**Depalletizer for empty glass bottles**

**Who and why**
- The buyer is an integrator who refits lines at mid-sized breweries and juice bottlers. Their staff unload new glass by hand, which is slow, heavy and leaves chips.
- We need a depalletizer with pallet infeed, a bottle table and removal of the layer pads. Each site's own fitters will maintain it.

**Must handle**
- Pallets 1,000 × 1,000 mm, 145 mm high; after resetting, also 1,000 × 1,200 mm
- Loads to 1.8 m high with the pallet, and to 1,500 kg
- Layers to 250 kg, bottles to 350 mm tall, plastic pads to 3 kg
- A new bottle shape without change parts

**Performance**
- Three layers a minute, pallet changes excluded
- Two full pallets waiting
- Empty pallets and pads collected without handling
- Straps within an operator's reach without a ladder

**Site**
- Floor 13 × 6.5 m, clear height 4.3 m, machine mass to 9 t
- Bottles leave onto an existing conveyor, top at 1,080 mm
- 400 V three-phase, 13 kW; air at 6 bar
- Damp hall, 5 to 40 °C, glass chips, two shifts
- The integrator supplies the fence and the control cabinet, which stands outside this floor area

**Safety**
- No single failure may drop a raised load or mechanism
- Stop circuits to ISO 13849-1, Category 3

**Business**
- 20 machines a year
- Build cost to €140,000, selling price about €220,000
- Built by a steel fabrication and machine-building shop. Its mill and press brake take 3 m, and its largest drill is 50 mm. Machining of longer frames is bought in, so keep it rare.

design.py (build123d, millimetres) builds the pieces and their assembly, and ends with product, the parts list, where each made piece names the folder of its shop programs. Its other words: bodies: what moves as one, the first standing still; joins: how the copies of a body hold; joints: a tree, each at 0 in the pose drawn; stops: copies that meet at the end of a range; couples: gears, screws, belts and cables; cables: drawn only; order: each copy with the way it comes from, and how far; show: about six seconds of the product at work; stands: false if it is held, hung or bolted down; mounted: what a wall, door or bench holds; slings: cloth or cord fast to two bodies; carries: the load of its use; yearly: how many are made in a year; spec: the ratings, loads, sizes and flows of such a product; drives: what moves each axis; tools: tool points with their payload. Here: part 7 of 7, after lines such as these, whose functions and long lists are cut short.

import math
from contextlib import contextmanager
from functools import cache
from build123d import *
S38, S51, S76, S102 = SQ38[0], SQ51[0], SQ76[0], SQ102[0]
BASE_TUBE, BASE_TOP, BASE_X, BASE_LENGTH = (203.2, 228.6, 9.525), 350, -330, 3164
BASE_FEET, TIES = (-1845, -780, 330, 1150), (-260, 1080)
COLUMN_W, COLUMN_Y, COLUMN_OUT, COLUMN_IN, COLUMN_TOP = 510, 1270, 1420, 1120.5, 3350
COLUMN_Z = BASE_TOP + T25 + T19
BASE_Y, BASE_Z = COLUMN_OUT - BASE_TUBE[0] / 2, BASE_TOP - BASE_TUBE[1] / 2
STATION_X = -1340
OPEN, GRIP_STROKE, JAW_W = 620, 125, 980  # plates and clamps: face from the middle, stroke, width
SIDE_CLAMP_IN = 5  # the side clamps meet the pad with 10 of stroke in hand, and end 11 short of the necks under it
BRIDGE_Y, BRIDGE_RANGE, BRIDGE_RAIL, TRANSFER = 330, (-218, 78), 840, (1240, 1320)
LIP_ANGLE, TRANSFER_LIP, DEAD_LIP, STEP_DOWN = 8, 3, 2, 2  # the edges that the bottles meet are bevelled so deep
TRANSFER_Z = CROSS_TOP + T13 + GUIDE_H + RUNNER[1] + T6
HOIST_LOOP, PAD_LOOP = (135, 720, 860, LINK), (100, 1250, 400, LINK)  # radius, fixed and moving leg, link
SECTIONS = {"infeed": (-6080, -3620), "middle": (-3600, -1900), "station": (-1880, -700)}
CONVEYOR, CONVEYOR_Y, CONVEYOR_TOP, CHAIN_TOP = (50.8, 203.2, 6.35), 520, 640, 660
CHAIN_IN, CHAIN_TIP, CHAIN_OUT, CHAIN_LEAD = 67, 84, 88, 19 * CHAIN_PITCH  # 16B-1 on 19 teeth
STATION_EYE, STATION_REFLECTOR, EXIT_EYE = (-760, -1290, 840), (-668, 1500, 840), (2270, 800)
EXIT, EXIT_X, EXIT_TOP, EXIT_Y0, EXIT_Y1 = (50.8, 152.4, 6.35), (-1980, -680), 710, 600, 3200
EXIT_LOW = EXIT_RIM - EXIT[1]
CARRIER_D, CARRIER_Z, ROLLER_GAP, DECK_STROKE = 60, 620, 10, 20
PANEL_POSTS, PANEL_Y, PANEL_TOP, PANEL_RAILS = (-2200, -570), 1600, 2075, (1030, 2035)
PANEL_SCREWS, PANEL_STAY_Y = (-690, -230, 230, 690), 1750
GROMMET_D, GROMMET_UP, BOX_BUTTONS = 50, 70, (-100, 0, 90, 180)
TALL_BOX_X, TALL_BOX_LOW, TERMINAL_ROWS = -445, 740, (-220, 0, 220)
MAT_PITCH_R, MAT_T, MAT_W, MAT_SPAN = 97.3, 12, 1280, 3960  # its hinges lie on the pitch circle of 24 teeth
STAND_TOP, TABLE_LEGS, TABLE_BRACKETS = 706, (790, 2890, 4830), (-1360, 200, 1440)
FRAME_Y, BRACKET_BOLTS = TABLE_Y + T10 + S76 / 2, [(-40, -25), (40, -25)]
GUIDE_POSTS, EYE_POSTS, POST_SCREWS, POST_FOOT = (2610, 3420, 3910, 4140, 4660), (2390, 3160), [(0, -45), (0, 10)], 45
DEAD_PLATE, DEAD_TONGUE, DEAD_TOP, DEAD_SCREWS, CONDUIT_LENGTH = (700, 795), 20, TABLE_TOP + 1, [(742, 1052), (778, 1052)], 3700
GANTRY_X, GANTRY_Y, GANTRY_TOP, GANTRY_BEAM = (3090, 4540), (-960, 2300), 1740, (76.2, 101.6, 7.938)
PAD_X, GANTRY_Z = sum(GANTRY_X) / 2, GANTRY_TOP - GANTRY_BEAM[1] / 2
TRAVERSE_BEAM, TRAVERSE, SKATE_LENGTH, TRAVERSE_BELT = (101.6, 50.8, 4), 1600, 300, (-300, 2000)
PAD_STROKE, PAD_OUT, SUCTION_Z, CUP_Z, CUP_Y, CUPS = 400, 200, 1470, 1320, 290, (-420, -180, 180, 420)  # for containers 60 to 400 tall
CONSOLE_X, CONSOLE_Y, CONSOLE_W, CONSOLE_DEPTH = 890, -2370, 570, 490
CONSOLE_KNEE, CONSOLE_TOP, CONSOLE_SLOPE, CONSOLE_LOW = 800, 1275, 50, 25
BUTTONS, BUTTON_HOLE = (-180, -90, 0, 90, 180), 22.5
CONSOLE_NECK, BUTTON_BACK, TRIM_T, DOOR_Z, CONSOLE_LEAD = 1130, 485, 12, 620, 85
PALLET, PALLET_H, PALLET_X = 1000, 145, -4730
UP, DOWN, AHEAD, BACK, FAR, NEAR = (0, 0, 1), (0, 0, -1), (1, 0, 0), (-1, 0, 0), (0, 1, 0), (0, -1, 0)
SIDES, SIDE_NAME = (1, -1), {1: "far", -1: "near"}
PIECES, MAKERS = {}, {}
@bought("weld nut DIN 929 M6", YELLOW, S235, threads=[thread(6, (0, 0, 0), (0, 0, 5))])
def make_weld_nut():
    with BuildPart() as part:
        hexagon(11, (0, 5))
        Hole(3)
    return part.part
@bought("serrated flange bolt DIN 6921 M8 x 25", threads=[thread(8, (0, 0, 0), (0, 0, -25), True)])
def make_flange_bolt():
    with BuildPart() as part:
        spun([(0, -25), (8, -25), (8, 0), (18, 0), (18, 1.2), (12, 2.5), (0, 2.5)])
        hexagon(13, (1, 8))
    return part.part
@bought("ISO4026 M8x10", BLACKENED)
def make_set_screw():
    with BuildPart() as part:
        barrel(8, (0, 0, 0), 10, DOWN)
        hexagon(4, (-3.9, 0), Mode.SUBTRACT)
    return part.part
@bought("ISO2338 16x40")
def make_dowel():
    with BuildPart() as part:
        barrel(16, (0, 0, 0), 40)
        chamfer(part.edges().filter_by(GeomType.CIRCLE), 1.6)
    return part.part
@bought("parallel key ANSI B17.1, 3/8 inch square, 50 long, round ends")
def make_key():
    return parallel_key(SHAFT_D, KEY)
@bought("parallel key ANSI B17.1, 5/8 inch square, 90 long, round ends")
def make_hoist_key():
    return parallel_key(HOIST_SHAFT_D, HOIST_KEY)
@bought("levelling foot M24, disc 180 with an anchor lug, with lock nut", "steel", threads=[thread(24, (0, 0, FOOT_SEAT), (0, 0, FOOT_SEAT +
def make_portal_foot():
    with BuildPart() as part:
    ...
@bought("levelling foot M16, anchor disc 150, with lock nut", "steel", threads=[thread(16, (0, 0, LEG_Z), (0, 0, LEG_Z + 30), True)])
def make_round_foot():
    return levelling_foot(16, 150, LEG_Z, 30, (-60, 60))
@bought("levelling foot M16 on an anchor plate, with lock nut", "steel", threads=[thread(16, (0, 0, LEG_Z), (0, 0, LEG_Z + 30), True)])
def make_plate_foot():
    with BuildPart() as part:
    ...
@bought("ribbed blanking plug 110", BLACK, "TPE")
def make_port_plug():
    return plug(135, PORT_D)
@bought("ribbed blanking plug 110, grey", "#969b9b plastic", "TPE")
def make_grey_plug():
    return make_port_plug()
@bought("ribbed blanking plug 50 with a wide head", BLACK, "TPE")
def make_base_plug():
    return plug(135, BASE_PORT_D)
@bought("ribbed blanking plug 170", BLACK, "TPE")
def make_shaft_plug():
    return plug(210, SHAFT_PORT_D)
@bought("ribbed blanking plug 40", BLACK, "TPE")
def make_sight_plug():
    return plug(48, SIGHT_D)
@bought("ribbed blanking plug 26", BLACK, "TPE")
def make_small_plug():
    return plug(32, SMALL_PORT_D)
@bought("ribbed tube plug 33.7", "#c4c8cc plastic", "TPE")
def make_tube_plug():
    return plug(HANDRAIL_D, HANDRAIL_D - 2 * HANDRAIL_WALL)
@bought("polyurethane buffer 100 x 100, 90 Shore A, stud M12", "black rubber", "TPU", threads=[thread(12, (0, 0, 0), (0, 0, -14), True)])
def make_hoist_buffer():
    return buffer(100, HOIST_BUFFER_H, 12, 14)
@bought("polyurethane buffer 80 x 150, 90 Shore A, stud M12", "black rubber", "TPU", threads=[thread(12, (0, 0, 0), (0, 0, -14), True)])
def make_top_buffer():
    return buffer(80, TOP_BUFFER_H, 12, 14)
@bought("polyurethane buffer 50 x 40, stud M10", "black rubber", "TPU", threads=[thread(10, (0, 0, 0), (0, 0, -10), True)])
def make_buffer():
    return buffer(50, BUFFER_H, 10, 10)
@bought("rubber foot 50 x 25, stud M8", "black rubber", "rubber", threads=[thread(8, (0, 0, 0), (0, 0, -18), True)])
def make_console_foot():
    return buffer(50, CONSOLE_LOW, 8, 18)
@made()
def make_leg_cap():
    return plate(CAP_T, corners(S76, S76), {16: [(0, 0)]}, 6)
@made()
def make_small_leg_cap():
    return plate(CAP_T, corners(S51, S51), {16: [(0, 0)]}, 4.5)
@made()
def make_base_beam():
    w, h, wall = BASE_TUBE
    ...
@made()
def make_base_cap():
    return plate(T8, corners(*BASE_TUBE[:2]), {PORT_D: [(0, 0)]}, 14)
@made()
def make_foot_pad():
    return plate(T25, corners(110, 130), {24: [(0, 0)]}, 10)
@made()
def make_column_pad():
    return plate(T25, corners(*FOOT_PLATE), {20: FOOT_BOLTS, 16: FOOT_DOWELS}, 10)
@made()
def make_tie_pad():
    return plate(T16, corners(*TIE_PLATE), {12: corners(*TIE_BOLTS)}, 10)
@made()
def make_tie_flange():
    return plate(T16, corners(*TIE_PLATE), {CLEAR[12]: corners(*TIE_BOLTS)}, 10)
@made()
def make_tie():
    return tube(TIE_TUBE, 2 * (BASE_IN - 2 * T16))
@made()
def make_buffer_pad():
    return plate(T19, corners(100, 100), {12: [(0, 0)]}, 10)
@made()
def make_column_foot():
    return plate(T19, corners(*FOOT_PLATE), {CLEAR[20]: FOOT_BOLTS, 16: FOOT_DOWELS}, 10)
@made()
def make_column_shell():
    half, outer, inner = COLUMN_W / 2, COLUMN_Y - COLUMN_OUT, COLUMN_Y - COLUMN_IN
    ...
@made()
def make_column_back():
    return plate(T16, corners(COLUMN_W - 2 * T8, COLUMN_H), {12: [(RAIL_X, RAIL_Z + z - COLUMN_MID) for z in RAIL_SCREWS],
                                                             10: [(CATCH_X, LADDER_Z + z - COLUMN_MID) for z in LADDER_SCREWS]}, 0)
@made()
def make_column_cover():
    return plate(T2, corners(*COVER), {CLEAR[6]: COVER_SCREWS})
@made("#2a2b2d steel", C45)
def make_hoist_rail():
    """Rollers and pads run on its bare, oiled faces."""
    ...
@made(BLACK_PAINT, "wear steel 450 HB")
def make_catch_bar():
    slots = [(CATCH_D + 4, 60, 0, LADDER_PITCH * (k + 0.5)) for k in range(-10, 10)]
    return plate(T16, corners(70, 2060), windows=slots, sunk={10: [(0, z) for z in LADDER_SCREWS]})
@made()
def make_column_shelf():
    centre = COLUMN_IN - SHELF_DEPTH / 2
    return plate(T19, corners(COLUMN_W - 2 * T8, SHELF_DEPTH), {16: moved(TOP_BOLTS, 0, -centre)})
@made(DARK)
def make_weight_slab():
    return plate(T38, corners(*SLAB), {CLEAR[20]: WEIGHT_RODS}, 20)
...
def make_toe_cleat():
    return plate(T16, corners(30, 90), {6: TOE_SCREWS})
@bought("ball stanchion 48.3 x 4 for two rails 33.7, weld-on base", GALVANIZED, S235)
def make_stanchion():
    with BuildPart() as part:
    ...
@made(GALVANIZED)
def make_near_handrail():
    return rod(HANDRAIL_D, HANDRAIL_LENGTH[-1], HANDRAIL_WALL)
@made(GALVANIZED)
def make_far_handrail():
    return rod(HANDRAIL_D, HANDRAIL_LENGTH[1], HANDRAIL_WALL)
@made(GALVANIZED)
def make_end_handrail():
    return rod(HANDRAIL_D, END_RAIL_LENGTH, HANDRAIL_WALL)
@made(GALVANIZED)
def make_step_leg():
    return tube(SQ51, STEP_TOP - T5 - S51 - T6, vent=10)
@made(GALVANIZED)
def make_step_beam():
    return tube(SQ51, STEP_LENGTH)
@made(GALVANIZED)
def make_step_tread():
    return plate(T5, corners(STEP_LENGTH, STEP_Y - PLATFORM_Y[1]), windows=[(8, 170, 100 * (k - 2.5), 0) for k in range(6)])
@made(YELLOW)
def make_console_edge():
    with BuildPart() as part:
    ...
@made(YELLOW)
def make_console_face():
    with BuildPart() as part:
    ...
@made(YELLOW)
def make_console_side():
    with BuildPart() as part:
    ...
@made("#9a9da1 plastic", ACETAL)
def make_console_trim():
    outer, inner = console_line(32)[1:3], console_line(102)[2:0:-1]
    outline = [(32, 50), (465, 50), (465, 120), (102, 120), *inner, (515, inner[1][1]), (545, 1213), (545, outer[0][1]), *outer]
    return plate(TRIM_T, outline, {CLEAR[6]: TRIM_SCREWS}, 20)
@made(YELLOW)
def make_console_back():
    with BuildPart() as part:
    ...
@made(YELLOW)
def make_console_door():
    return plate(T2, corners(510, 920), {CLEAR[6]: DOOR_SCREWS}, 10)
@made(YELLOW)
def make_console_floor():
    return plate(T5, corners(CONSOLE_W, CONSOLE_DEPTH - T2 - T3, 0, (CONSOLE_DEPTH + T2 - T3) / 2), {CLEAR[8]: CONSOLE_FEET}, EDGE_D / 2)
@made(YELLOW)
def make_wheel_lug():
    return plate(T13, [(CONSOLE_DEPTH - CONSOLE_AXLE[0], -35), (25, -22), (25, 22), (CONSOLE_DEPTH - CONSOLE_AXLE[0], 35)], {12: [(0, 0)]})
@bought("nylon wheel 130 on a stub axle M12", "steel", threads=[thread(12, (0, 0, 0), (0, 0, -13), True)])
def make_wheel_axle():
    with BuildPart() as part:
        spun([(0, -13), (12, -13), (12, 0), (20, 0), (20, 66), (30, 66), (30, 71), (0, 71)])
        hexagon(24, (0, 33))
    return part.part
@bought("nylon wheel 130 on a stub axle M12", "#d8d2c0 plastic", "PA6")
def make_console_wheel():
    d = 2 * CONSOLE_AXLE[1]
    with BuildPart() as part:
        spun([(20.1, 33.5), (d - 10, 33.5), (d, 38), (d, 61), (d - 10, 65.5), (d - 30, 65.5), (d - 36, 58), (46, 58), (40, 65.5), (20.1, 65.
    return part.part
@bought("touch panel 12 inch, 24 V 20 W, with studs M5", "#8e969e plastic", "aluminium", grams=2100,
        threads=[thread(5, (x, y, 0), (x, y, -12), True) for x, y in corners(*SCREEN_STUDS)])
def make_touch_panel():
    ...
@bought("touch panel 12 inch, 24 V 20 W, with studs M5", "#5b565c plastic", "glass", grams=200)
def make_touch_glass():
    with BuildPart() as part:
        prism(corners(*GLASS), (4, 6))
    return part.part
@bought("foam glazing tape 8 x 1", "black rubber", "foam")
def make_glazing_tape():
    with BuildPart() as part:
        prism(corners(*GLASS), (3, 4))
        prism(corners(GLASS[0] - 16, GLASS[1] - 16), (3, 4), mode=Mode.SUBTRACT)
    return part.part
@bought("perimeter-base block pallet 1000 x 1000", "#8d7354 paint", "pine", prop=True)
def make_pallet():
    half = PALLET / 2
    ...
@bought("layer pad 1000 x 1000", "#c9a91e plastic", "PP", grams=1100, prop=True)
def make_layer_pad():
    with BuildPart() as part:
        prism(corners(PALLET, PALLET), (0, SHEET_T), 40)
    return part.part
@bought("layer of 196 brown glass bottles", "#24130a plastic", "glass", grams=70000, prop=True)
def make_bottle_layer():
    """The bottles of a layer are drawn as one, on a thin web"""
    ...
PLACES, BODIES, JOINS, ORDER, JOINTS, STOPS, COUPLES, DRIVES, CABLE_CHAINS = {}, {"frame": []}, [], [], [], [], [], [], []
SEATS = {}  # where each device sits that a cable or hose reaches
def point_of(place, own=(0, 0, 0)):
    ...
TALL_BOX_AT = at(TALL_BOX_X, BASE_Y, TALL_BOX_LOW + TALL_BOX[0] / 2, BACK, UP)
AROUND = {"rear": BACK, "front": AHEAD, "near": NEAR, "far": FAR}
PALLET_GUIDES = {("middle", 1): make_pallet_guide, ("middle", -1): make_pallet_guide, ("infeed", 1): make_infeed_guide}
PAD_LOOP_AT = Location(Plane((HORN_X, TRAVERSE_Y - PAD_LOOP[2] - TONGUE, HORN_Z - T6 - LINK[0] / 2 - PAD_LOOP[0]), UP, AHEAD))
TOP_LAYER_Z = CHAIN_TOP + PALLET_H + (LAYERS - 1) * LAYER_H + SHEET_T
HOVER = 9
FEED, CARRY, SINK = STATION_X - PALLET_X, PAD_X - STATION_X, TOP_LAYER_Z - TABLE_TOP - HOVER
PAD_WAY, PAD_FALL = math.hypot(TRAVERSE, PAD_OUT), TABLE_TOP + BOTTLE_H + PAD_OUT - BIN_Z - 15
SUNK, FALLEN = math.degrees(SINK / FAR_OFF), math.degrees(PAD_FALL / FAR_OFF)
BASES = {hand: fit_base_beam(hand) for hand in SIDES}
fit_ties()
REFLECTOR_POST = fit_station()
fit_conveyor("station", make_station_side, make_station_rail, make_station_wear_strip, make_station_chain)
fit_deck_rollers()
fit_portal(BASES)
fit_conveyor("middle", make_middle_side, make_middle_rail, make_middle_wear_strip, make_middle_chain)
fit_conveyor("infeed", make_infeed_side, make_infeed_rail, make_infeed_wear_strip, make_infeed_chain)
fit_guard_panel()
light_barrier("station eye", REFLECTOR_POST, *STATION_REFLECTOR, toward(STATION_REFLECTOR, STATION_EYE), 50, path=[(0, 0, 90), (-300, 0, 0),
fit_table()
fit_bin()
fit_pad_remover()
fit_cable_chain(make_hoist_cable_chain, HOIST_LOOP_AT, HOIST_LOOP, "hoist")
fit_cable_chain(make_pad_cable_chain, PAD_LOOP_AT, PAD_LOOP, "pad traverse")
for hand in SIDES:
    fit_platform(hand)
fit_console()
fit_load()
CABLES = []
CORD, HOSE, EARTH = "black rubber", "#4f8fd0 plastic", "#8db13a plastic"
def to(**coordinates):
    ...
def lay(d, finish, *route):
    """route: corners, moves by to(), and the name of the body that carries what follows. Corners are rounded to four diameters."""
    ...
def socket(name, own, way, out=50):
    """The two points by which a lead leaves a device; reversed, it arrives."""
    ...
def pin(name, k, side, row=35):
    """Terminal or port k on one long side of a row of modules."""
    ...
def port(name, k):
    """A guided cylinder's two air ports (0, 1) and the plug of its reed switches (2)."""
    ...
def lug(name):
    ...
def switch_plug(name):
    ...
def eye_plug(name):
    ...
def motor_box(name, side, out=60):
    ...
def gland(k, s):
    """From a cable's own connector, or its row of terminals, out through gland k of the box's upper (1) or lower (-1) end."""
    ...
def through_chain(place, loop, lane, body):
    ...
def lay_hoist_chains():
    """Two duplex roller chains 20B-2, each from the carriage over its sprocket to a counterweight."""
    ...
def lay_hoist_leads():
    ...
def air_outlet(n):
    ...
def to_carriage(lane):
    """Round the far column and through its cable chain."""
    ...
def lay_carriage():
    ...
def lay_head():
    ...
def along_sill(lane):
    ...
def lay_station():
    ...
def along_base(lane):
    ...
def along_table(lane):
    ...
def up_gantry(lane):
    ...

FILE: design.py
def lay_discharge():
    station, valves = "table remote io", "traverse valve island"
    lay(12, CORD, *gland(1, -1), *along_table(1), to(x=motor_box("table", 1)[0][0]), *motor_box("table", 1))
    lay(12, CORD, *gland(2, -1), *along_table(2), *up_gantry(3), *motor_box("traverse shaft", -1))
    lay(10, CORD, *gland(5, -1), *along_table(4), to(x=TABLE_LEGS[1] - 120), *pin(station, 9, 1)[::-1])
    for n, (finish, start) in enumerate(((CORD, [*pin(station, 0, 1), to(x=TABLE_LEGS[1] + 120, y=FRAME_Y + S76 / 2 + 8, z=STAND_TOP - 56)]),
                                         (HOSE, [*air_outlet(1), to(z=600), to(y=1480), to(x=TALL_BOX_X - 90), *along_table(3)]))):
        lay(10, finish, *start, *up_gantry(1 + n), to(y=1250), *through_chain(PAD_LOOP_AT, PAD_LOOP, 24 * n - 12, "pad traverse"), *pin(valves, 2 * n, 1)[::-1])
    for k, x in enumerate(EYE_POSTS):
        end = pin(station, 2 + k, 1)
        lay(5, CORD, *eye_plug(f"table eye {k}"), to(x=x + 60), to(y=-FRAME_Y), to(z=STAND_TOP + 35), to(x=end[0][0]), to(y=end[0][1]), *end[::-1])
    for k in range(5):
        end = pin(station, 4 + k, 1)
        lay(5, CORD, *switch_plug(f"traverse switch {k}"), to(x=GANTRY_X[0] - 66), to(y=GANTRY_Y[0] + 30 + 6 * k), to(x=GANTRY_X[0] - 44, z=1300), to(z=STAND_TOP + 45), to(x=end[0][0]), to(y=end[0][1]), *end[::-1])
    for k, kind in ((0, (8, HOSE)), (2, (5, CORD))):
        end = port("pad lift", k)
        lay(*kind, "pad traverse", *pin(valves, k, -1), to(z=1660), to(y=0), *end[::-1])
    lay(8, HOSE, "pad traverse", *pin(valves, 5, 1), to(z=2050), *socket("pad lift", (slide_ports(PAD_STROKE)[1], 0, -18), DOWN, 70)[::-1])
    for k, s in enumerate(SIDES):
        ejector = SIDE_NAME[s] + " ejector"
        for n, kind in enumerate(((8, HOSE), (5, CORD))):  # each hangs in a bight that is long enough for the whole stroke
            end = socket(ejector, (0, EJECTOR_PORTS[n], 85), UP, 45)
            lay(*kind, "pad traverse", *pin(valves, 6 + k + 2 * n, -1), to(z=SUCTION_Z + 10), "pad lift", to(x=PAD_X + 170), to(y=end[1][1], z=end[1][2]), *end[::-1])
        for x in CUPS:
            hand = math.copysign(1, s * x)
            lay(8, HOSE, "pad lift", *socket(ejector, (hand * 20, 60 - abs(x) / 6, 60), (hand, 0, 0)), (PAD_X + x, s * CUP_Y, SUCTION_Z + 85), to(z=CUP_Z + CUP_DROP + 70))


def lay_controls():
    x, y, z = point_of(SEATS["terminal box", 1])
    for d, across, lane, row in ((16, -10, 0, 0), (12, 9, 7, 1), (7, 7, -9, 1)):  # roller rail; control rail and stop channels; bus
        lay(d, CORD, *socket("base cabinet connector", (across - 55, lane, 95), UP, 80 + across), to(z=z + 120), to(x=x + lane, z=z + across), to(y=BASE_Y - 55 - lane),
            *[point_of(TALL_BOX_AT, (TERMINAL_ROWS[row] - 60 + 2 * lane, side, 40)) for side in (-65, -30)])
    lay(6, CORD, *gland(8, 1), to(y=PANEL_Y - 100), to(x=-480), to(y=PANEL_Y + 92), *socket("guard air unit", (-53, 65, 35), FAR)[::-1])
    x, y, z = point_of(SEATS["button box", 1])
    lay(10, CORD, *gland(7, 1), to(z=PANEL_TOP + 8), to(y=PANEL_Y), to(x=PANEL_POSTS[0]), to(y=y + 70), to(z=z), to(x=x), to(y=y - 70), *pin("button box remote io", 0, 1)[::-1])
    lay(5, CORD, *eye_plug("exit eye"), to(x=EXIT_X[0] - 100, y=EXIT_EYE[0] - 150), to(y=PANEL_STAY_Y + 120), to(y=PANEL_Y + 60, z=EXIT_TOP + 90), to(x=PANEL_POSTS[0]), to(z=z - 110), to(y=y + 50), to(x=x, z=z - 10), to(y=y - 60), *pin("button box remote io", 2, 1)[::-1])
    for k in range(len(BOX_BUTTONS)):
        lay(5, CORD, *socket(f"button box button {k}", (0, 0, -45), DOWN, 40), to(y=y - 290), *pin("button box remote io", 3 * k, -1)[::-1])
    lay(14, CORD, *gland(0, -1), *along_base(0), to(x=TIES[1] - 140), to(y=1000, z=BASE_Z), to(y=-1120), to(z=8), to(y=-1500), to(x=CONSOLE_X + 420, y=-1560),
        to(y=-1700), to(x=CONSOLE_X, z=CONSOLE_LEAD), to(y=CONSOLE_Y + 45), *pin("console terminal row", 4, -1)[::-1])
    lay(8, CORD, *pin("console terminal row", 4, 1), *pin("console remote io", 4, -1)[::-1])
    lay(8, CORD, *socket("touch panel", (0, -70, -50), DOWN), *pin("console remote io", 4, 1)[::-1])
    for k in range(len(BUTTONS)):
        lay(5, CORD, *socket(f"console button {k}", (0, 0, -45), DOWN, 30), to(y=CONSOLE_Y + 380, z=CONSOLE_KNEE + 100), *pin("console remote io", 9 - 2 * k, 1)[::-1])


def lay_earths():
    lay(6, EARTH, *lug("terminal box"), *lug("terminal box lid")[::-1])
    lay(6, EARTH, *lug("terminal box"), *[point_of(TALL_BOX_AT, (along, across, 100)) for along, across in ((376, 50), (TERMINAL_ROWS[1] + 75, 25))],
        point_of(TALL_BOX_AT, (TERMINAL_ROWS[1] + 75, 25, 60)))
    lay(6, EARTH, *lug("base"), to(y=BASE_Y + 110), *to_carriage(7), to(x=lug("carriage")[0][0], y=COLUMN_Y), *lug("carriage")[::-1])
    for n, section in enumerate(SECTIONS):
        end = lug(section)
        lay(6, EARTH, *lug("base"), *along_sill(5 + n / 2), to(y=-CONVEYOR_Y - 64 - 7 * n), to(z=EXIT_LOW - 20), to(x=EXIT_X[1] - 60), to(z=end[0][2]), to(x=end[1][0] + 60), *end[::-1])
    lay(6, EARTH, *lug("base"), *along_table(0), *lug("far table")[::-1])
    lay(6, EARTH, *lug("near table"), *lug("gantry")[::-1])
    lay(6, EARTH, *lug("base"), to(y=lug("far column")[1][1]), *lug("far column")[::-1])
    lay(6, EARTH, *lug("base"), to(z=BASE_TOP + 40), to(y=COLUMN_IN), to(z=BASE_Z), to(y=-COLUMN_IN), to(z=COLUMN_Z + 34), *lug("near column")[::-1])
    lay(6, EARTH, *lug("console"), *pin("console terminal row", 1, -1)[::-1])


lay_hoist_chains()
lay_hoist_leads()
lay_carriage()
lay_head()
lay_station()
lay_discharge()
lay_controls()
lay_earths()

# ======================================================================== one cycle

PICK, PLACE = TOP_LAYER_Z - TRANSFER_Z - STEP_DOWN, DEAD_TOP - TRANSFER_Z + STEP_DOWN  # hoist: the layer steps down onto the transfer plate, and again onto the table
AT_STACK, AT_TABLE = BRIDGE_RANGE[0] + 2, BRIDGE_RANGE[1] - 2  # bridge; the head stops over the plate's middle and travels with it, 120 inside both edges
SET_DOWN = 1400  # where the head leaves the layer; its open front plate stays short of the bottle guides


def every(kind, stroke):
    return {f"{side} {kind}": stroke for side in AROUND}


ROLLERS = {j["name"]: 720 for j in JOINTS if " roller " in j["name"]}
SHOW = [{"move": move, "seconds": seconds} for seconds, move in (
    (1.5, {"hoist": 700, "sweep": STATION_X, "roller deck": DECK_STROKE, **ROLLERS}),  # the last empty pallet has left
    (0.3, {"roller deck": 0}),
    (2.0, {"load": FEED, **{section + " conveyor": 360 * FEED / CHAIN_LEAD for section in SECTIONS}}),
    (1.0, {"hoist": PICK}),
    (0.8, {"bridge": AT_STACK, **every("clamp", OPEN - SIDE_CLAMP_IN - PALLET / 2), "rear clamp": OPEN - PALLET / 2, "front clamp": GRIP_STROKE - 1.5, **every("plate", GRIP_STROKE - 8)}),
    (1.3, {"sweep": AT_STACK, "top layer.slide": AT_STACK - STATION_X}),
    (0.8, {"bridge": AT_TABLE, "sweep": AT_TABLE, "top layer.slide": AT_TABLE - STATION_X, **every("clamp", 0)}),
    (1.0, {"hoist": PLACE, "top layer.turn": SUNK}),
    (1.3, {"sweep": SET_DOWN, "top layer.slide": SET_DOWN - STATION_X}),
    (0.5, every("plate", 0)),
    (0.8, {"hoist": 0, "bridge": 0, "pad lift": PAD_OUT}),
    (1.8, {"sweep": 0, "table": math.degrees((PAD_X - SET_DOWN) / MAT_PITCH_R), "top layer.slide": CARRY}),
    (0.5, {"pad lift": -HOVER - 1}),
    (1.5, {"pad traverse": TRAVERSE, "pad lift": PAD_OUT - HOVER - 1, "top pad.slide": PAD_WAY}),
    (0.8, {"pad lift": PAD_OUT - PAD_STROKE, "top pad.turn": FALLEN}),
)]

def copies(piece):
    shape = MAKERS[piece]()
    return [place * shape for place in PLACES[piece]]


if __name__ == "__main__":
    assembly = Compound(children=[
        *copies("Weld nut"),  # Weld nut
        *copies("Flange bolt"),  # Flange bolt
        *copies("Set screw"),  # Set screw
        *copies("Dowel"),  # Dowel
        *copies("Key"),  # Key
        *copies("Hoist key"),  # Hoist key
        *copies("Portal foot"),  # Portal foot
        *copies("Round foot"),  # Round foot
        *copies("Plate foot"),  # Plate foot
        *copies("Port plug"),  # Port plug
        *copies("Grey plug"),  # Grey plug
        *copies("Base plug"),  # Base plug
        *copies("Shaft plug"),  # Shaft plug
        *copies("Sight plug"),  # Sight plug
        *copies("Small plug"),  # Small plug
        *copies("Tube plug"),  # Tube plug
        *copies("Hoist buffer"),  # Hoist buffer
        *copies("Top buffer"),  # Top buffer
        *copies("Buffer"),  # Buffer
        *copies("Console foot"),  # Console foot
        *copies("Leg cap"),  # Leg cap
        *copies("Small leg cap"),  # Small leg cap
        *copies("Base beam"),  # Base beam
        *copies("Base cap"),  # Base cap
        *copies("Foot pad"),  # Foot pad
        *copies("Column pad"),  # Column pad
        *copies("Tie pad"),  # Tie pad
        *copies("Tie flange"),  # Tie flange
        *copies("Tie"),  # Tie
        *copies("Buffer pad"),  # Buffer pad
        *copies("Column foot"),  # Column foot
        *copies("Column shell"),  # Column shell
        *copies("Column back"),  # Column back
        *copies("Column cover"),  # Column cover
        *copies("Hoist rail"),  # Hoist rail
        *copies("Catch bar"),  # Catch bar
        *copies("Column shelf"),  # Column shelf
        *copies("Weight slab"),  # Weight slab
        *copies("Weight hanger"),  # Weight hanger
        *copies("Weight shoe"),  # Weight shoe
        *copies("Weight rod"),  # Weight rod
        *copies("Carriage anchor"),  # Carriage anchor
        *copies("Weight anchor"),  # Weight anchor
        *copies("Top tray"),  # Top tray
        *copies("Top end"),  # Top end
        *copies("Top spine"),  # Top spine
        *copies("Near hood"),  # Near hood
        *copies("Far hood"),  # Far hood
        *copies("Pedestal"),  # Pedestal
        *copies("Torque plate"),  # Torque plate
        *copies("Pillow block"),  # Pillow block
        *copies("Pillow ring"),  # Pillow ring
        *copies("Hoist shaft"),  # Hoist shaft
        *copies("Hoist sprocket"),  # Hoist sprocket
        *copies("Hoist motor"),  # Hoist motor
        *copies("Hoist motor hub"),  # Hoist motor hub
        *copies("Safety brake"),  # Safety brake
        *copies("Safety brake hub"),  # Safety brake hub
        *copies("Brake plate"),  # Brake plate
        *copies("Sweep motor"),  # Sweep motor
        *copies("Sweep motor hub"),  # Sweep motor hub
        *copies("Bridge motor"),  # Bridge motor
        *copies("Bridge motor hub"),  # Bridge motor hub
        *copies("Traverse motor"),  # Traverse motor
        *copies("Traverse motor hub"),  # Traverse motor hub
        *copies("Conveyor motor"),  # Conveyor motor
        *copies("Conveyor motor hub"),  # Conveyor motor hub
        *copies("Table motor"),  # Table motor
        *copies("Table motor hub"),  # Table motor hub
        *copies("Square bearing"),  # Square bearing
        *copies("Square bearing ring"),  # Square bearing ring
        *copies("Oval bearing"),  # Oval bearing
        *copies("Oval bearing ring"),  # Oval bearing ring
        *copies("Bearing cover"),  # Bearing cover
        *copies("Stub shaft"),  # Stub shaft
        *copies("Traverse stub"),  # Traverse stub
        *copies("Pulley"),  # Pulley
        *copies("Idler"),  # Idler
        *copies("Idler axle"),  # Idler axle
        *copies("Axle washer"),  # Axle washer
        *copies("Idler inner ring"),  # Idler inner ring
        *copies("Idler outer ring"),  # Idler outer ring
        *copies("Sweep belt"),  # Sweep belt
        *copies("Traverse belt"),  # Traverse belt
        *copies("Belt seat"),  # Belt seat
        *copies("Belt clamp"),  # Belt clamp
        *copies("Track roller"),  # Track roller
        *copies("Roller nut"),  # Roller nut
        *copies("Roller boss"),  # Roller boss
        *copies("Slide pad"),  # Slide pad
        *copies("Hoist pad"),  # Hoist pad
        *copies("Pad packer"),  # Pad packer
        *copies("Rail stop"),  # Rail stop
        *copies("Bridge rail"),  # Bridge rail
        *copies("Traverse rail"),  # Traverse rail
        *copies("Guide block"),  # Guide block
        *copies("Grip cylinder"),  # Grip cylinder
        *copies("Grip yoke"),  # Grip yoke
        *copies("Pusher cylinder"),  # Pusher cylinder
        *copies("Pusher yoke"),  # Pusher yoke
        *copies("Twin block"),  # Twin block
        *copies("Jaw shaft"),  # Jaw shaft
        *copies("Stop collar"),  # Stop collar
        *copies("Pad cylinder"),  # Pad cylinder
        *copies("Pad yoke"),  # Pad yoke
        *copies("Deck cylinder"),  # Deck cylinder
        *copies("Deck yoke"),  # Deck yoke
        *copies("Near side beam"),  # Near side beam
        *copies("Far side beam"),  # Far side beam
        *copies("Head track"),  # Head track
        *copies("Knee"),  # Knee
        *copies("Knee rib"),  # Knee rib
        *copies("Knee gusset"),  # Knee gusset
        *copies("Bearing beam"),  # Bearing beam
        *copies("Buffer rib"),  # Buffer rib
        *copies("Motor beam"),  # Motor beam
        *copies("Buffer post"),  # Buffer post
        *copies("Front tab"),  # Front tab
        *copies("Front plate"),  # Front plate
        *copies("Clamp hanger"),  # Clamp hanger
        *copies("Clamp side tube"),  # Clamp side tube
        *copies("Clamp front tube"),  # Clamp front tube
        *copies("Front shelf"),  # Front shelf
        *copies("Side shelf"),  # Side shelf
        *copies("Rear shelf"),  # Rear shelf
        *copies("Clamp bar"),  # Clamp bar
        *copies("Clamp rubber"),  # Clamp rubber
        *copies("Pad bar"),  # Pad bar
        *copies("Pad bar rubber"),  # Pad bar rubber
        *copies("Lift plate"),  # Lift plate
        *copies("Wing"),  # Wing
        *copies("Anchor block"),  # Anchor block
        *copies("Buffer block"),  # Buffer block
        *copies("Catch bush"),  # Catch bush
        *copies("Catch bolt"),  # Catch bolt
        *copies("Catch cylinder"),  # Catch cylinder
        *copies("Catch rod"),  # Catch rod
        *copies("Sweep stop"),  # Sweep stop
        *copies("Arch plate"),  # Arch plate
        *copies("Arch bar"),  # Arch bar
        *copies("Sweep shaft"),  # Sweep shaft
        *copies("Take up plate"),  # Take up plate
        *copies("Jack lug"),  # Jack lug
        *copies("Grey jack lug"),  # Grey jack lug
        *copies("Finder bracket"),  # Finder bracket
        *copies("Switch flag"),  # Switch flag
        *copies("Home vane"),  # Home vane
        *copies("Rail bearer"),  # Rail bearer
        *copies("Transfer plate"),  # Transfer plate
        *copies("Transfer runner"),  # Transfer runner
        *copies("Transfer fork"),  # Transfer fork
        *copies("Bridge flag"),  # Bridge flag
        *copies("Bridge screw"),  # Bridge screw
        *copies("Bridge nut"),  # Bridge nut
        *copies("Trolley"),  # Trolley
        *copies("Head tube"),  # Head tube
        *copies("Head deck"),  # Head deck
        *copies("Pusher plate"),  # Pusher plate
        *copies("Head rib"),  # Head rib
        *copies("Neck rib"),  # Neck rib
        *copies("Head liner"),  # Head liner
        *copies("Pusher liner"),  # Pusher liner
        *copies("Deck stiffener"),  # Deck stiffener
        *copies("Head mast"),  # Head mast
        *copies("Mast arm"),  # Mast arm
        *copies("Lid lug"),  # Lid lug
        *copies("Switch box seal"),  # Switch box seal
        *copies("Terminal box seal"),  # Terminal box seal
        *copies("Apron box seal"),  # Apron box seal
        *copies("Earth stud"),  # Earth stud
        *copies("Switch box"),  # Switch box
        *copies("Switch box end"),  # Switch box end
        *copies("Valve box lid"),  # Valve box lid
        *copies("Button box lid"),  # Button box lid
        *copies("Terminal box"),  # Terminal box
        *copies("Terminal box end"),  # Terminal box end
        *copies("Terminal box lid"),  # Terminal box lid
        *copies("Box post"),  # Box post
        *copies("Cable gland"),  # Cable gland
        *copies("Motor connector"),  # Motor connector
        *copies("Encoder connector"),  # Encoder connector
        *copies("Connector nut"),  # Connector nut
        *copies("Apron box"),  # Apron box
        *copies("Apron box end"),  # Apron box end
        *copies("Apron box lid"),  # Apron box lid
        *copies("Grommet"),  # Grommet
        *copies("Sensor tab"),  # Sensor tab
        *copies("Device bar"),  # Device bar
        *copies("Proximity switch"),  # Proximity switch
        *copies("Pressure switch"),  # Pressure switch
        *copies("Stop eye"),  # Stop eye
        *copies("Ejector"),  # Ejector
        *copies("Valve island"),  # Valve island
        *copies("Terminal row"),  # Terminal row
        *copies("Signal row"),  # Signal row
        *copies("Cabinet connector"),  # Cabinet connector
        *copies("Remote io"),  # Remote io
        *copies("Air unit"),  # Air unit
        *copies("Sweep cable chain"),  # Sweep cable chain
        *copies("Chain trough"),  # Chain trough
        *copies("Tow arm"),  # Tow arm
        *copies("Hoist cable chain"),  # Hoist cable chain
        *copies("Pad cable chain"),  # Pad cable chain
        *copies("Chain standoff"),  # Chain standoff
        *copies("Chain arm"),  # Chain arm
        *copies("Short post"),  # Short post
        *copies("Sensor post"),  # Sensor post
        *copies("Tall post"),  # Tall post
        *copies("Post foot"),  # Post foot
        *copies("Clamp arm"),  # Clamp arm
        *copies("Cross clamp"),  # Cross clamp
        *copies("Reflector"),  # Reflector
        *copies("Photo eye"),  # Photo eye
        *copies("Layer finder"),  # Layer finder
        *copies("Green button"),  # Green button
        *copies("Black button"),  # Black button
        *copies("Stop button"),  # Stop button
        *copies("Stop station"),  # Stop station
        *copies("Button nut"),  # Button nut
        *copies("Infeed side"),  # Infeed side
        *copies("Middle side"),  # Middle side
        *copies("Station side"),  # Station side
        *copies("Infeed rail"),  # Infeed rail
        *copies("Middle rail"),  # Middle rail
        *copies("Station rail"),  # Station rail
        *copies("Infeed wear strip"),  # Infeed wear strip
        *copies("Middle wear strip"),  # Middle wear strip
        *copies("Station wear strip"),  # Station wear strip
        *copies("Infeed chain"),  # Infeed chain
        *copies("Middle chain"),  # Middle chain
        *copies("Station chain"),  # Station chain
        *copies("Drive chain"),  # Drive chain
        *copies("Sprocket"),  # Sprocket
        *copies("Head shaft"),  # Head shaft
        *copies("Tail shaft"),  # Tail shaft
        *copies("Conveyor spacer"),  # Conveyor spacer
        *copies("Spacer end"),  # Spacer end
        *copies("Conveyor leg"),  # Conveyor leg
        *copies("Conveyor leg cap"),  # Conveyor leg cap
        *copies("Motor hanger"),  # Motor hanger
        *copies("Chain guard"),  # Chain guard
        *copies("Chain guard end"),  # Chain guard end
        *copies("Return bar"),  # Return bar
        *copies("Bearing cheek"),  # Bearing cheek
        *copies("Pallet stop"),  # Pallet stop
        *copies("Pallet stop face"),  # Pallet stop face
        *copies("Guide arm"),  # Guide arm
        *copies("Guide bracket"),  # Guide bracket
        *copies("Pallet guide"),  # Pallet guide
        *copies("Infeed guide"),  # Infeed guide
        *copies("Tread plate"),  # Tread plate
        *copies("Sill"),  # Sill
        *copies("Sill stub"),  # Sill stub
        *copies("Sill post"),  # Sill post
        *copies("Apron leg"),  # Apron leg
        *copies("Deck bearer"),  # Deck bearer
        *copies("Apron"),  # Apron
        *copies("Exit side"),  # Exit side
        *copies("Stop beam"),  # Stop beam
        *copies("Exit guide"),  # Exit guide
        *copies("Stop rim"),  # Stop rim
        *copies("Exit leg"),  # Exit leg
        *copies("Exit brace"),  # Exit brace
        *copies("Deck plate"),  # Deck plate
        *copies("Deck comb"),  # Deck comb
        *copies("Deck roller motor"),  # Deck roller motor
        *copies("Deck roller"),  # Deck roller
        *copies("Exit roller motor"),  # Exit roller motor
        *copies("Exit roller"),  # Exit roller
        *copies("Panel post"),  # Panel post
        *copies("Post cap"),  # Post cap
        *copies("Panel rail"),  # Panel rail
        *copies("Panel stay"),  # Panel stay
        *copies("Panel end"),  # Panel end
        *copies("Guard panel"),  # Guard panel
        *copies("Box bracket"),  # Box bracket
        *copies("Near table side"),  # Near table side
        *copies("Far table side"),  # Far table side
        *copies("Table spacer"),  # Table spacer
        *copies("Table rail"),  # Table rail
        *copies("Table wear strip"),  # Table wear strip
        *copies("Table tail shaft"),  # Table tail shaft
        *copies("Table head shaft"),  # Table head shaft
        *copies("Table sprocket"),  # Table sprocket
        *copies("Table belt"),  # Table belt
        *copies("Dead plate"),  # Dead plate
        *copies("Dead plate beam"),  # Dead plate beam
        *copies("Return axle"),  # Return axle
        *copies("Return roller"),  # Return roller
        *copies("Return hanger"),  # Return hanger
        *copies("Stand rail"),  # Stand rail
        *copies("Stay pad"),  # Stay pad
        *copies("Stand leg"),  # Stand leg
        *copies("Leg sleeve"),  # Leg sleeve
        *copies("Stand tie"),  # Stand tie
        *copies("Table bracket"),  # Table bracket
        *copies("Nut plate"),  # Nut plate
        *copies("Table conduit"),  # Table conduit
        *copies("Post bracket"),  # Post bracket
        *copies("Guide bar"),  # Guide bar
        *copies("Bottle guide"),  # Bottle guide
        *copies("Gantry beam"),  # Gantry beam
        *copies("Gantry drive beam"),  # Gantry drive beam
        *copies("Rail seat"),  # Rail seat
        *copies("Gantry leg"),  # Gantry leg
        *copies("Gantry header"),  # Gantry header
        *copies("Gantry brace"),  # Gantry brace
        *copies("Gantry stay"),  # Gantry stay
        *copies("Face gusset"),  # Face gusset
        *copies("Side gusset"),  # Side gusset
        *copies("Motor pad"),  # Motor pad
        *copies("Chain tray"),  # Chain tray
        *copies("Skate"),  # Skate
        *copies("Skate striker"),  # Skate striker
        *copies("Traverse beam"),  # Traverse beam
        *copies("Horn"),  # Horn
        *copies("Horn shelf"),  # Horn shelf
        *copies("Cylinder plate"),  # Cylinder plate
        *copies("Suction plate"),  # Suction plate
        *copies("Suction tube"),  # Suction tube
        *copies("Suction stem"),  # Suction stem
        *copies("Suction cup"),  # Suction cup
        *copies("Bin post"),  # Bin post
        *copies("Bin rail"),  # Bin rail
        *copies("Bin side rail"),  # Bin side rail
        *copies("Bin tray"),  # Bin tray
        *copies("Platform beam"),  # Platform beam
        *copies("Platform leg"),  # Platform leg
        *copies("Platform tie"),  # Platform tie
        *copies("Platform brace"),  # Platform brace
        *copies("Platform shoe"),  # Platform shoe
        *copies("Stanchion bearer"),  # Stanchion bearer
        *copies("Platform deck"),  # Platform deck
        *copies("Toe board"),  # Toe board
        *copies("Toe cleat"),  # Toe cleat
        *copies("Stanchion"),  # Stanchion
        *copies("Near handrail"),  # Near handrail
        *copies("Far handrail"),  # Far handrail
        *copies("End handrail"),  # End handrail
        *copies("Step leg"),  # Step leg
        *copies("Step beam"),  # Step beam
        *copies("Step tread"),  # Step tread
        *copies("Console edge"),  # Console edge
        *copies("Console face"),  # Console face
        *copies("Console side"),  # Console side
        *copies("Console trim"),  # Console trim
        *copies("Console back"),  # Console back
        *copies("Console door"),  # Console door
        *copies("Console floor"),  # Console floor
        *copies("Wheel lug"),  # Wheel lug
        *copies("Wheel axle"),  # Wheel axle
        *copies("Console wheel"),  # Console wheel
        *copies("Touch panel"),  # Touch panel
        *copies("Touch glass"),  # Touch glass
        *copies("Glazing tape"),  # Glazing tape
        *copies("Pallet"),  # Pallet
        *copies("Layer pad"),  # Layer pad
        *copies("Bottle layer"),  # Bottle layer
        *copies("Cap screw M5x10"),  # Cap screw M5x10
        *copies("Button screw M5x10"),  # Button screw M5x10
        *copies("Bolt M12x30"),  # Bolt M12x30
        *copies("Cap screw M8x50"),  # Cap screw M8x50
        *copies("Cap screw M8x20"),  # Cap screw M8x20
        *copies("Bolt M8x20"),  # Bolt M8x20
        *copies("Bolt M12x40"),  # Bolt M12x40
        *copies("Lock nut M12"),  # Lock nut M12
        *copies("Bolt M8x60"),  # Bolt M8x60
        *copies("Nut M8"),  # Nut M8
        *copies("Bolt M10x20"),  # Bolt M10x20
        *copies("Bolt M8x30"),  # Bolt M8x30
        *copies("Bolt M10x40"),  # Bolt M10x40
        *copies("Lock nut M10"),  # Lock nut M10
        *copies("Button screw M6x10"),  # Button screw M6x10
        *copies("Sunk screw M12x90"),  # Sunk screw M12x90
        *copies("Sunk screw M10x30"),  # Sunk screw M10x30
        *copies("Bolt M20x40"),  # Bolt M20x40
        *copies("Lock nut M20"),  # Lock nut M20
        *copies("Sunk screw M8x20"),  # Sunk screw M8x20
        *copies("Cap screw M6x20"),  # Cap screw M6x20
        *copies("Cap screw M10x35"),  # Cap screw M10x35
        *copies("Sunk screw M6x16"),  # Sunk screw M6x16
        *copies("Sunk screw M6x35"),  # Sunk screw M6x35
        *copies("Cap screw M8x25"),  # Cap screw M8x25
        *copies("Nut M24"),  # Nut M24
        *copies("Lock nut M24"),  # Lock nut M24
        *copies("Bolt M16x55"),  # Bolt M16x55
        *copies("Lock nut M16"),  # Lock nut M16
        *copies("Cap screw M8x45"),  # Cap screw M8x45
        *copies("Cap screw M6x80"),  # Cap screw M6x80
        *copies("Sunk screw M8x35"),  # Sunk screw M8x35
        *copies("Cap screw M5x20"),  # Cap screw M5x20
        *copies("Bolt M16x40"),  # Bolt M16x40
        *copies("Cap screw M12x80"),  # Cap screw M12x80
        *copies("Bolt M20x70"),  # Bolt M20x70
        *copies("Bolt M16x25"),  # Bolt M16x25
        *copies("Cap screw M6x25"),  # Cap screw M6x25
        *copies("Cap screw M10x25"),  # Cap screw M10x25
        *copies("Cap screw M6x16"),  # Cap screw M6x16
        *copies("Button screw M6x20"),  # Button screw M6x20
        *copies("Nut M5"),  # Nut M5
    ])

product = {
    "name": "Two-column bulk glass depalletizer",
    "yearly": 20,
    "pieces": PIECES,
    "bodies": BODIES,
    "joins": JOINS,
    "joints": JOINTS,
    "stops": STOPS,
    "couples": COUPLES,
    "drives": DRIVES,
    "slings": CABLE_CHAINS,
    "tools": [{"on": "Transfer plate-1", "at": [0, 0, TRANSFER_Z], "payload_kg": 250}, {"on": "Suction plate-1", "at": [PAD_X, 0, CUP_Z], "payload_kg": 3}],
    "cables": CABLES,
    "order": ORDER,
    "show": SHOW,
    "stands": False,
    "mounted": [f"{piece}-{k + 1}" for piece in ("Portal foot", "Round foot", "Plate foot", "Platform shoe") for k in range(len(PLACES[piece]))],
    "carries": [{"on": ["Transfer plate-1"], "newtons": 2500}, {"on": ["Platform deck-2"], "newtons": 1500}],
    "spec": {"grams": 8100000, "volts": 400, "watts": 13000},
}
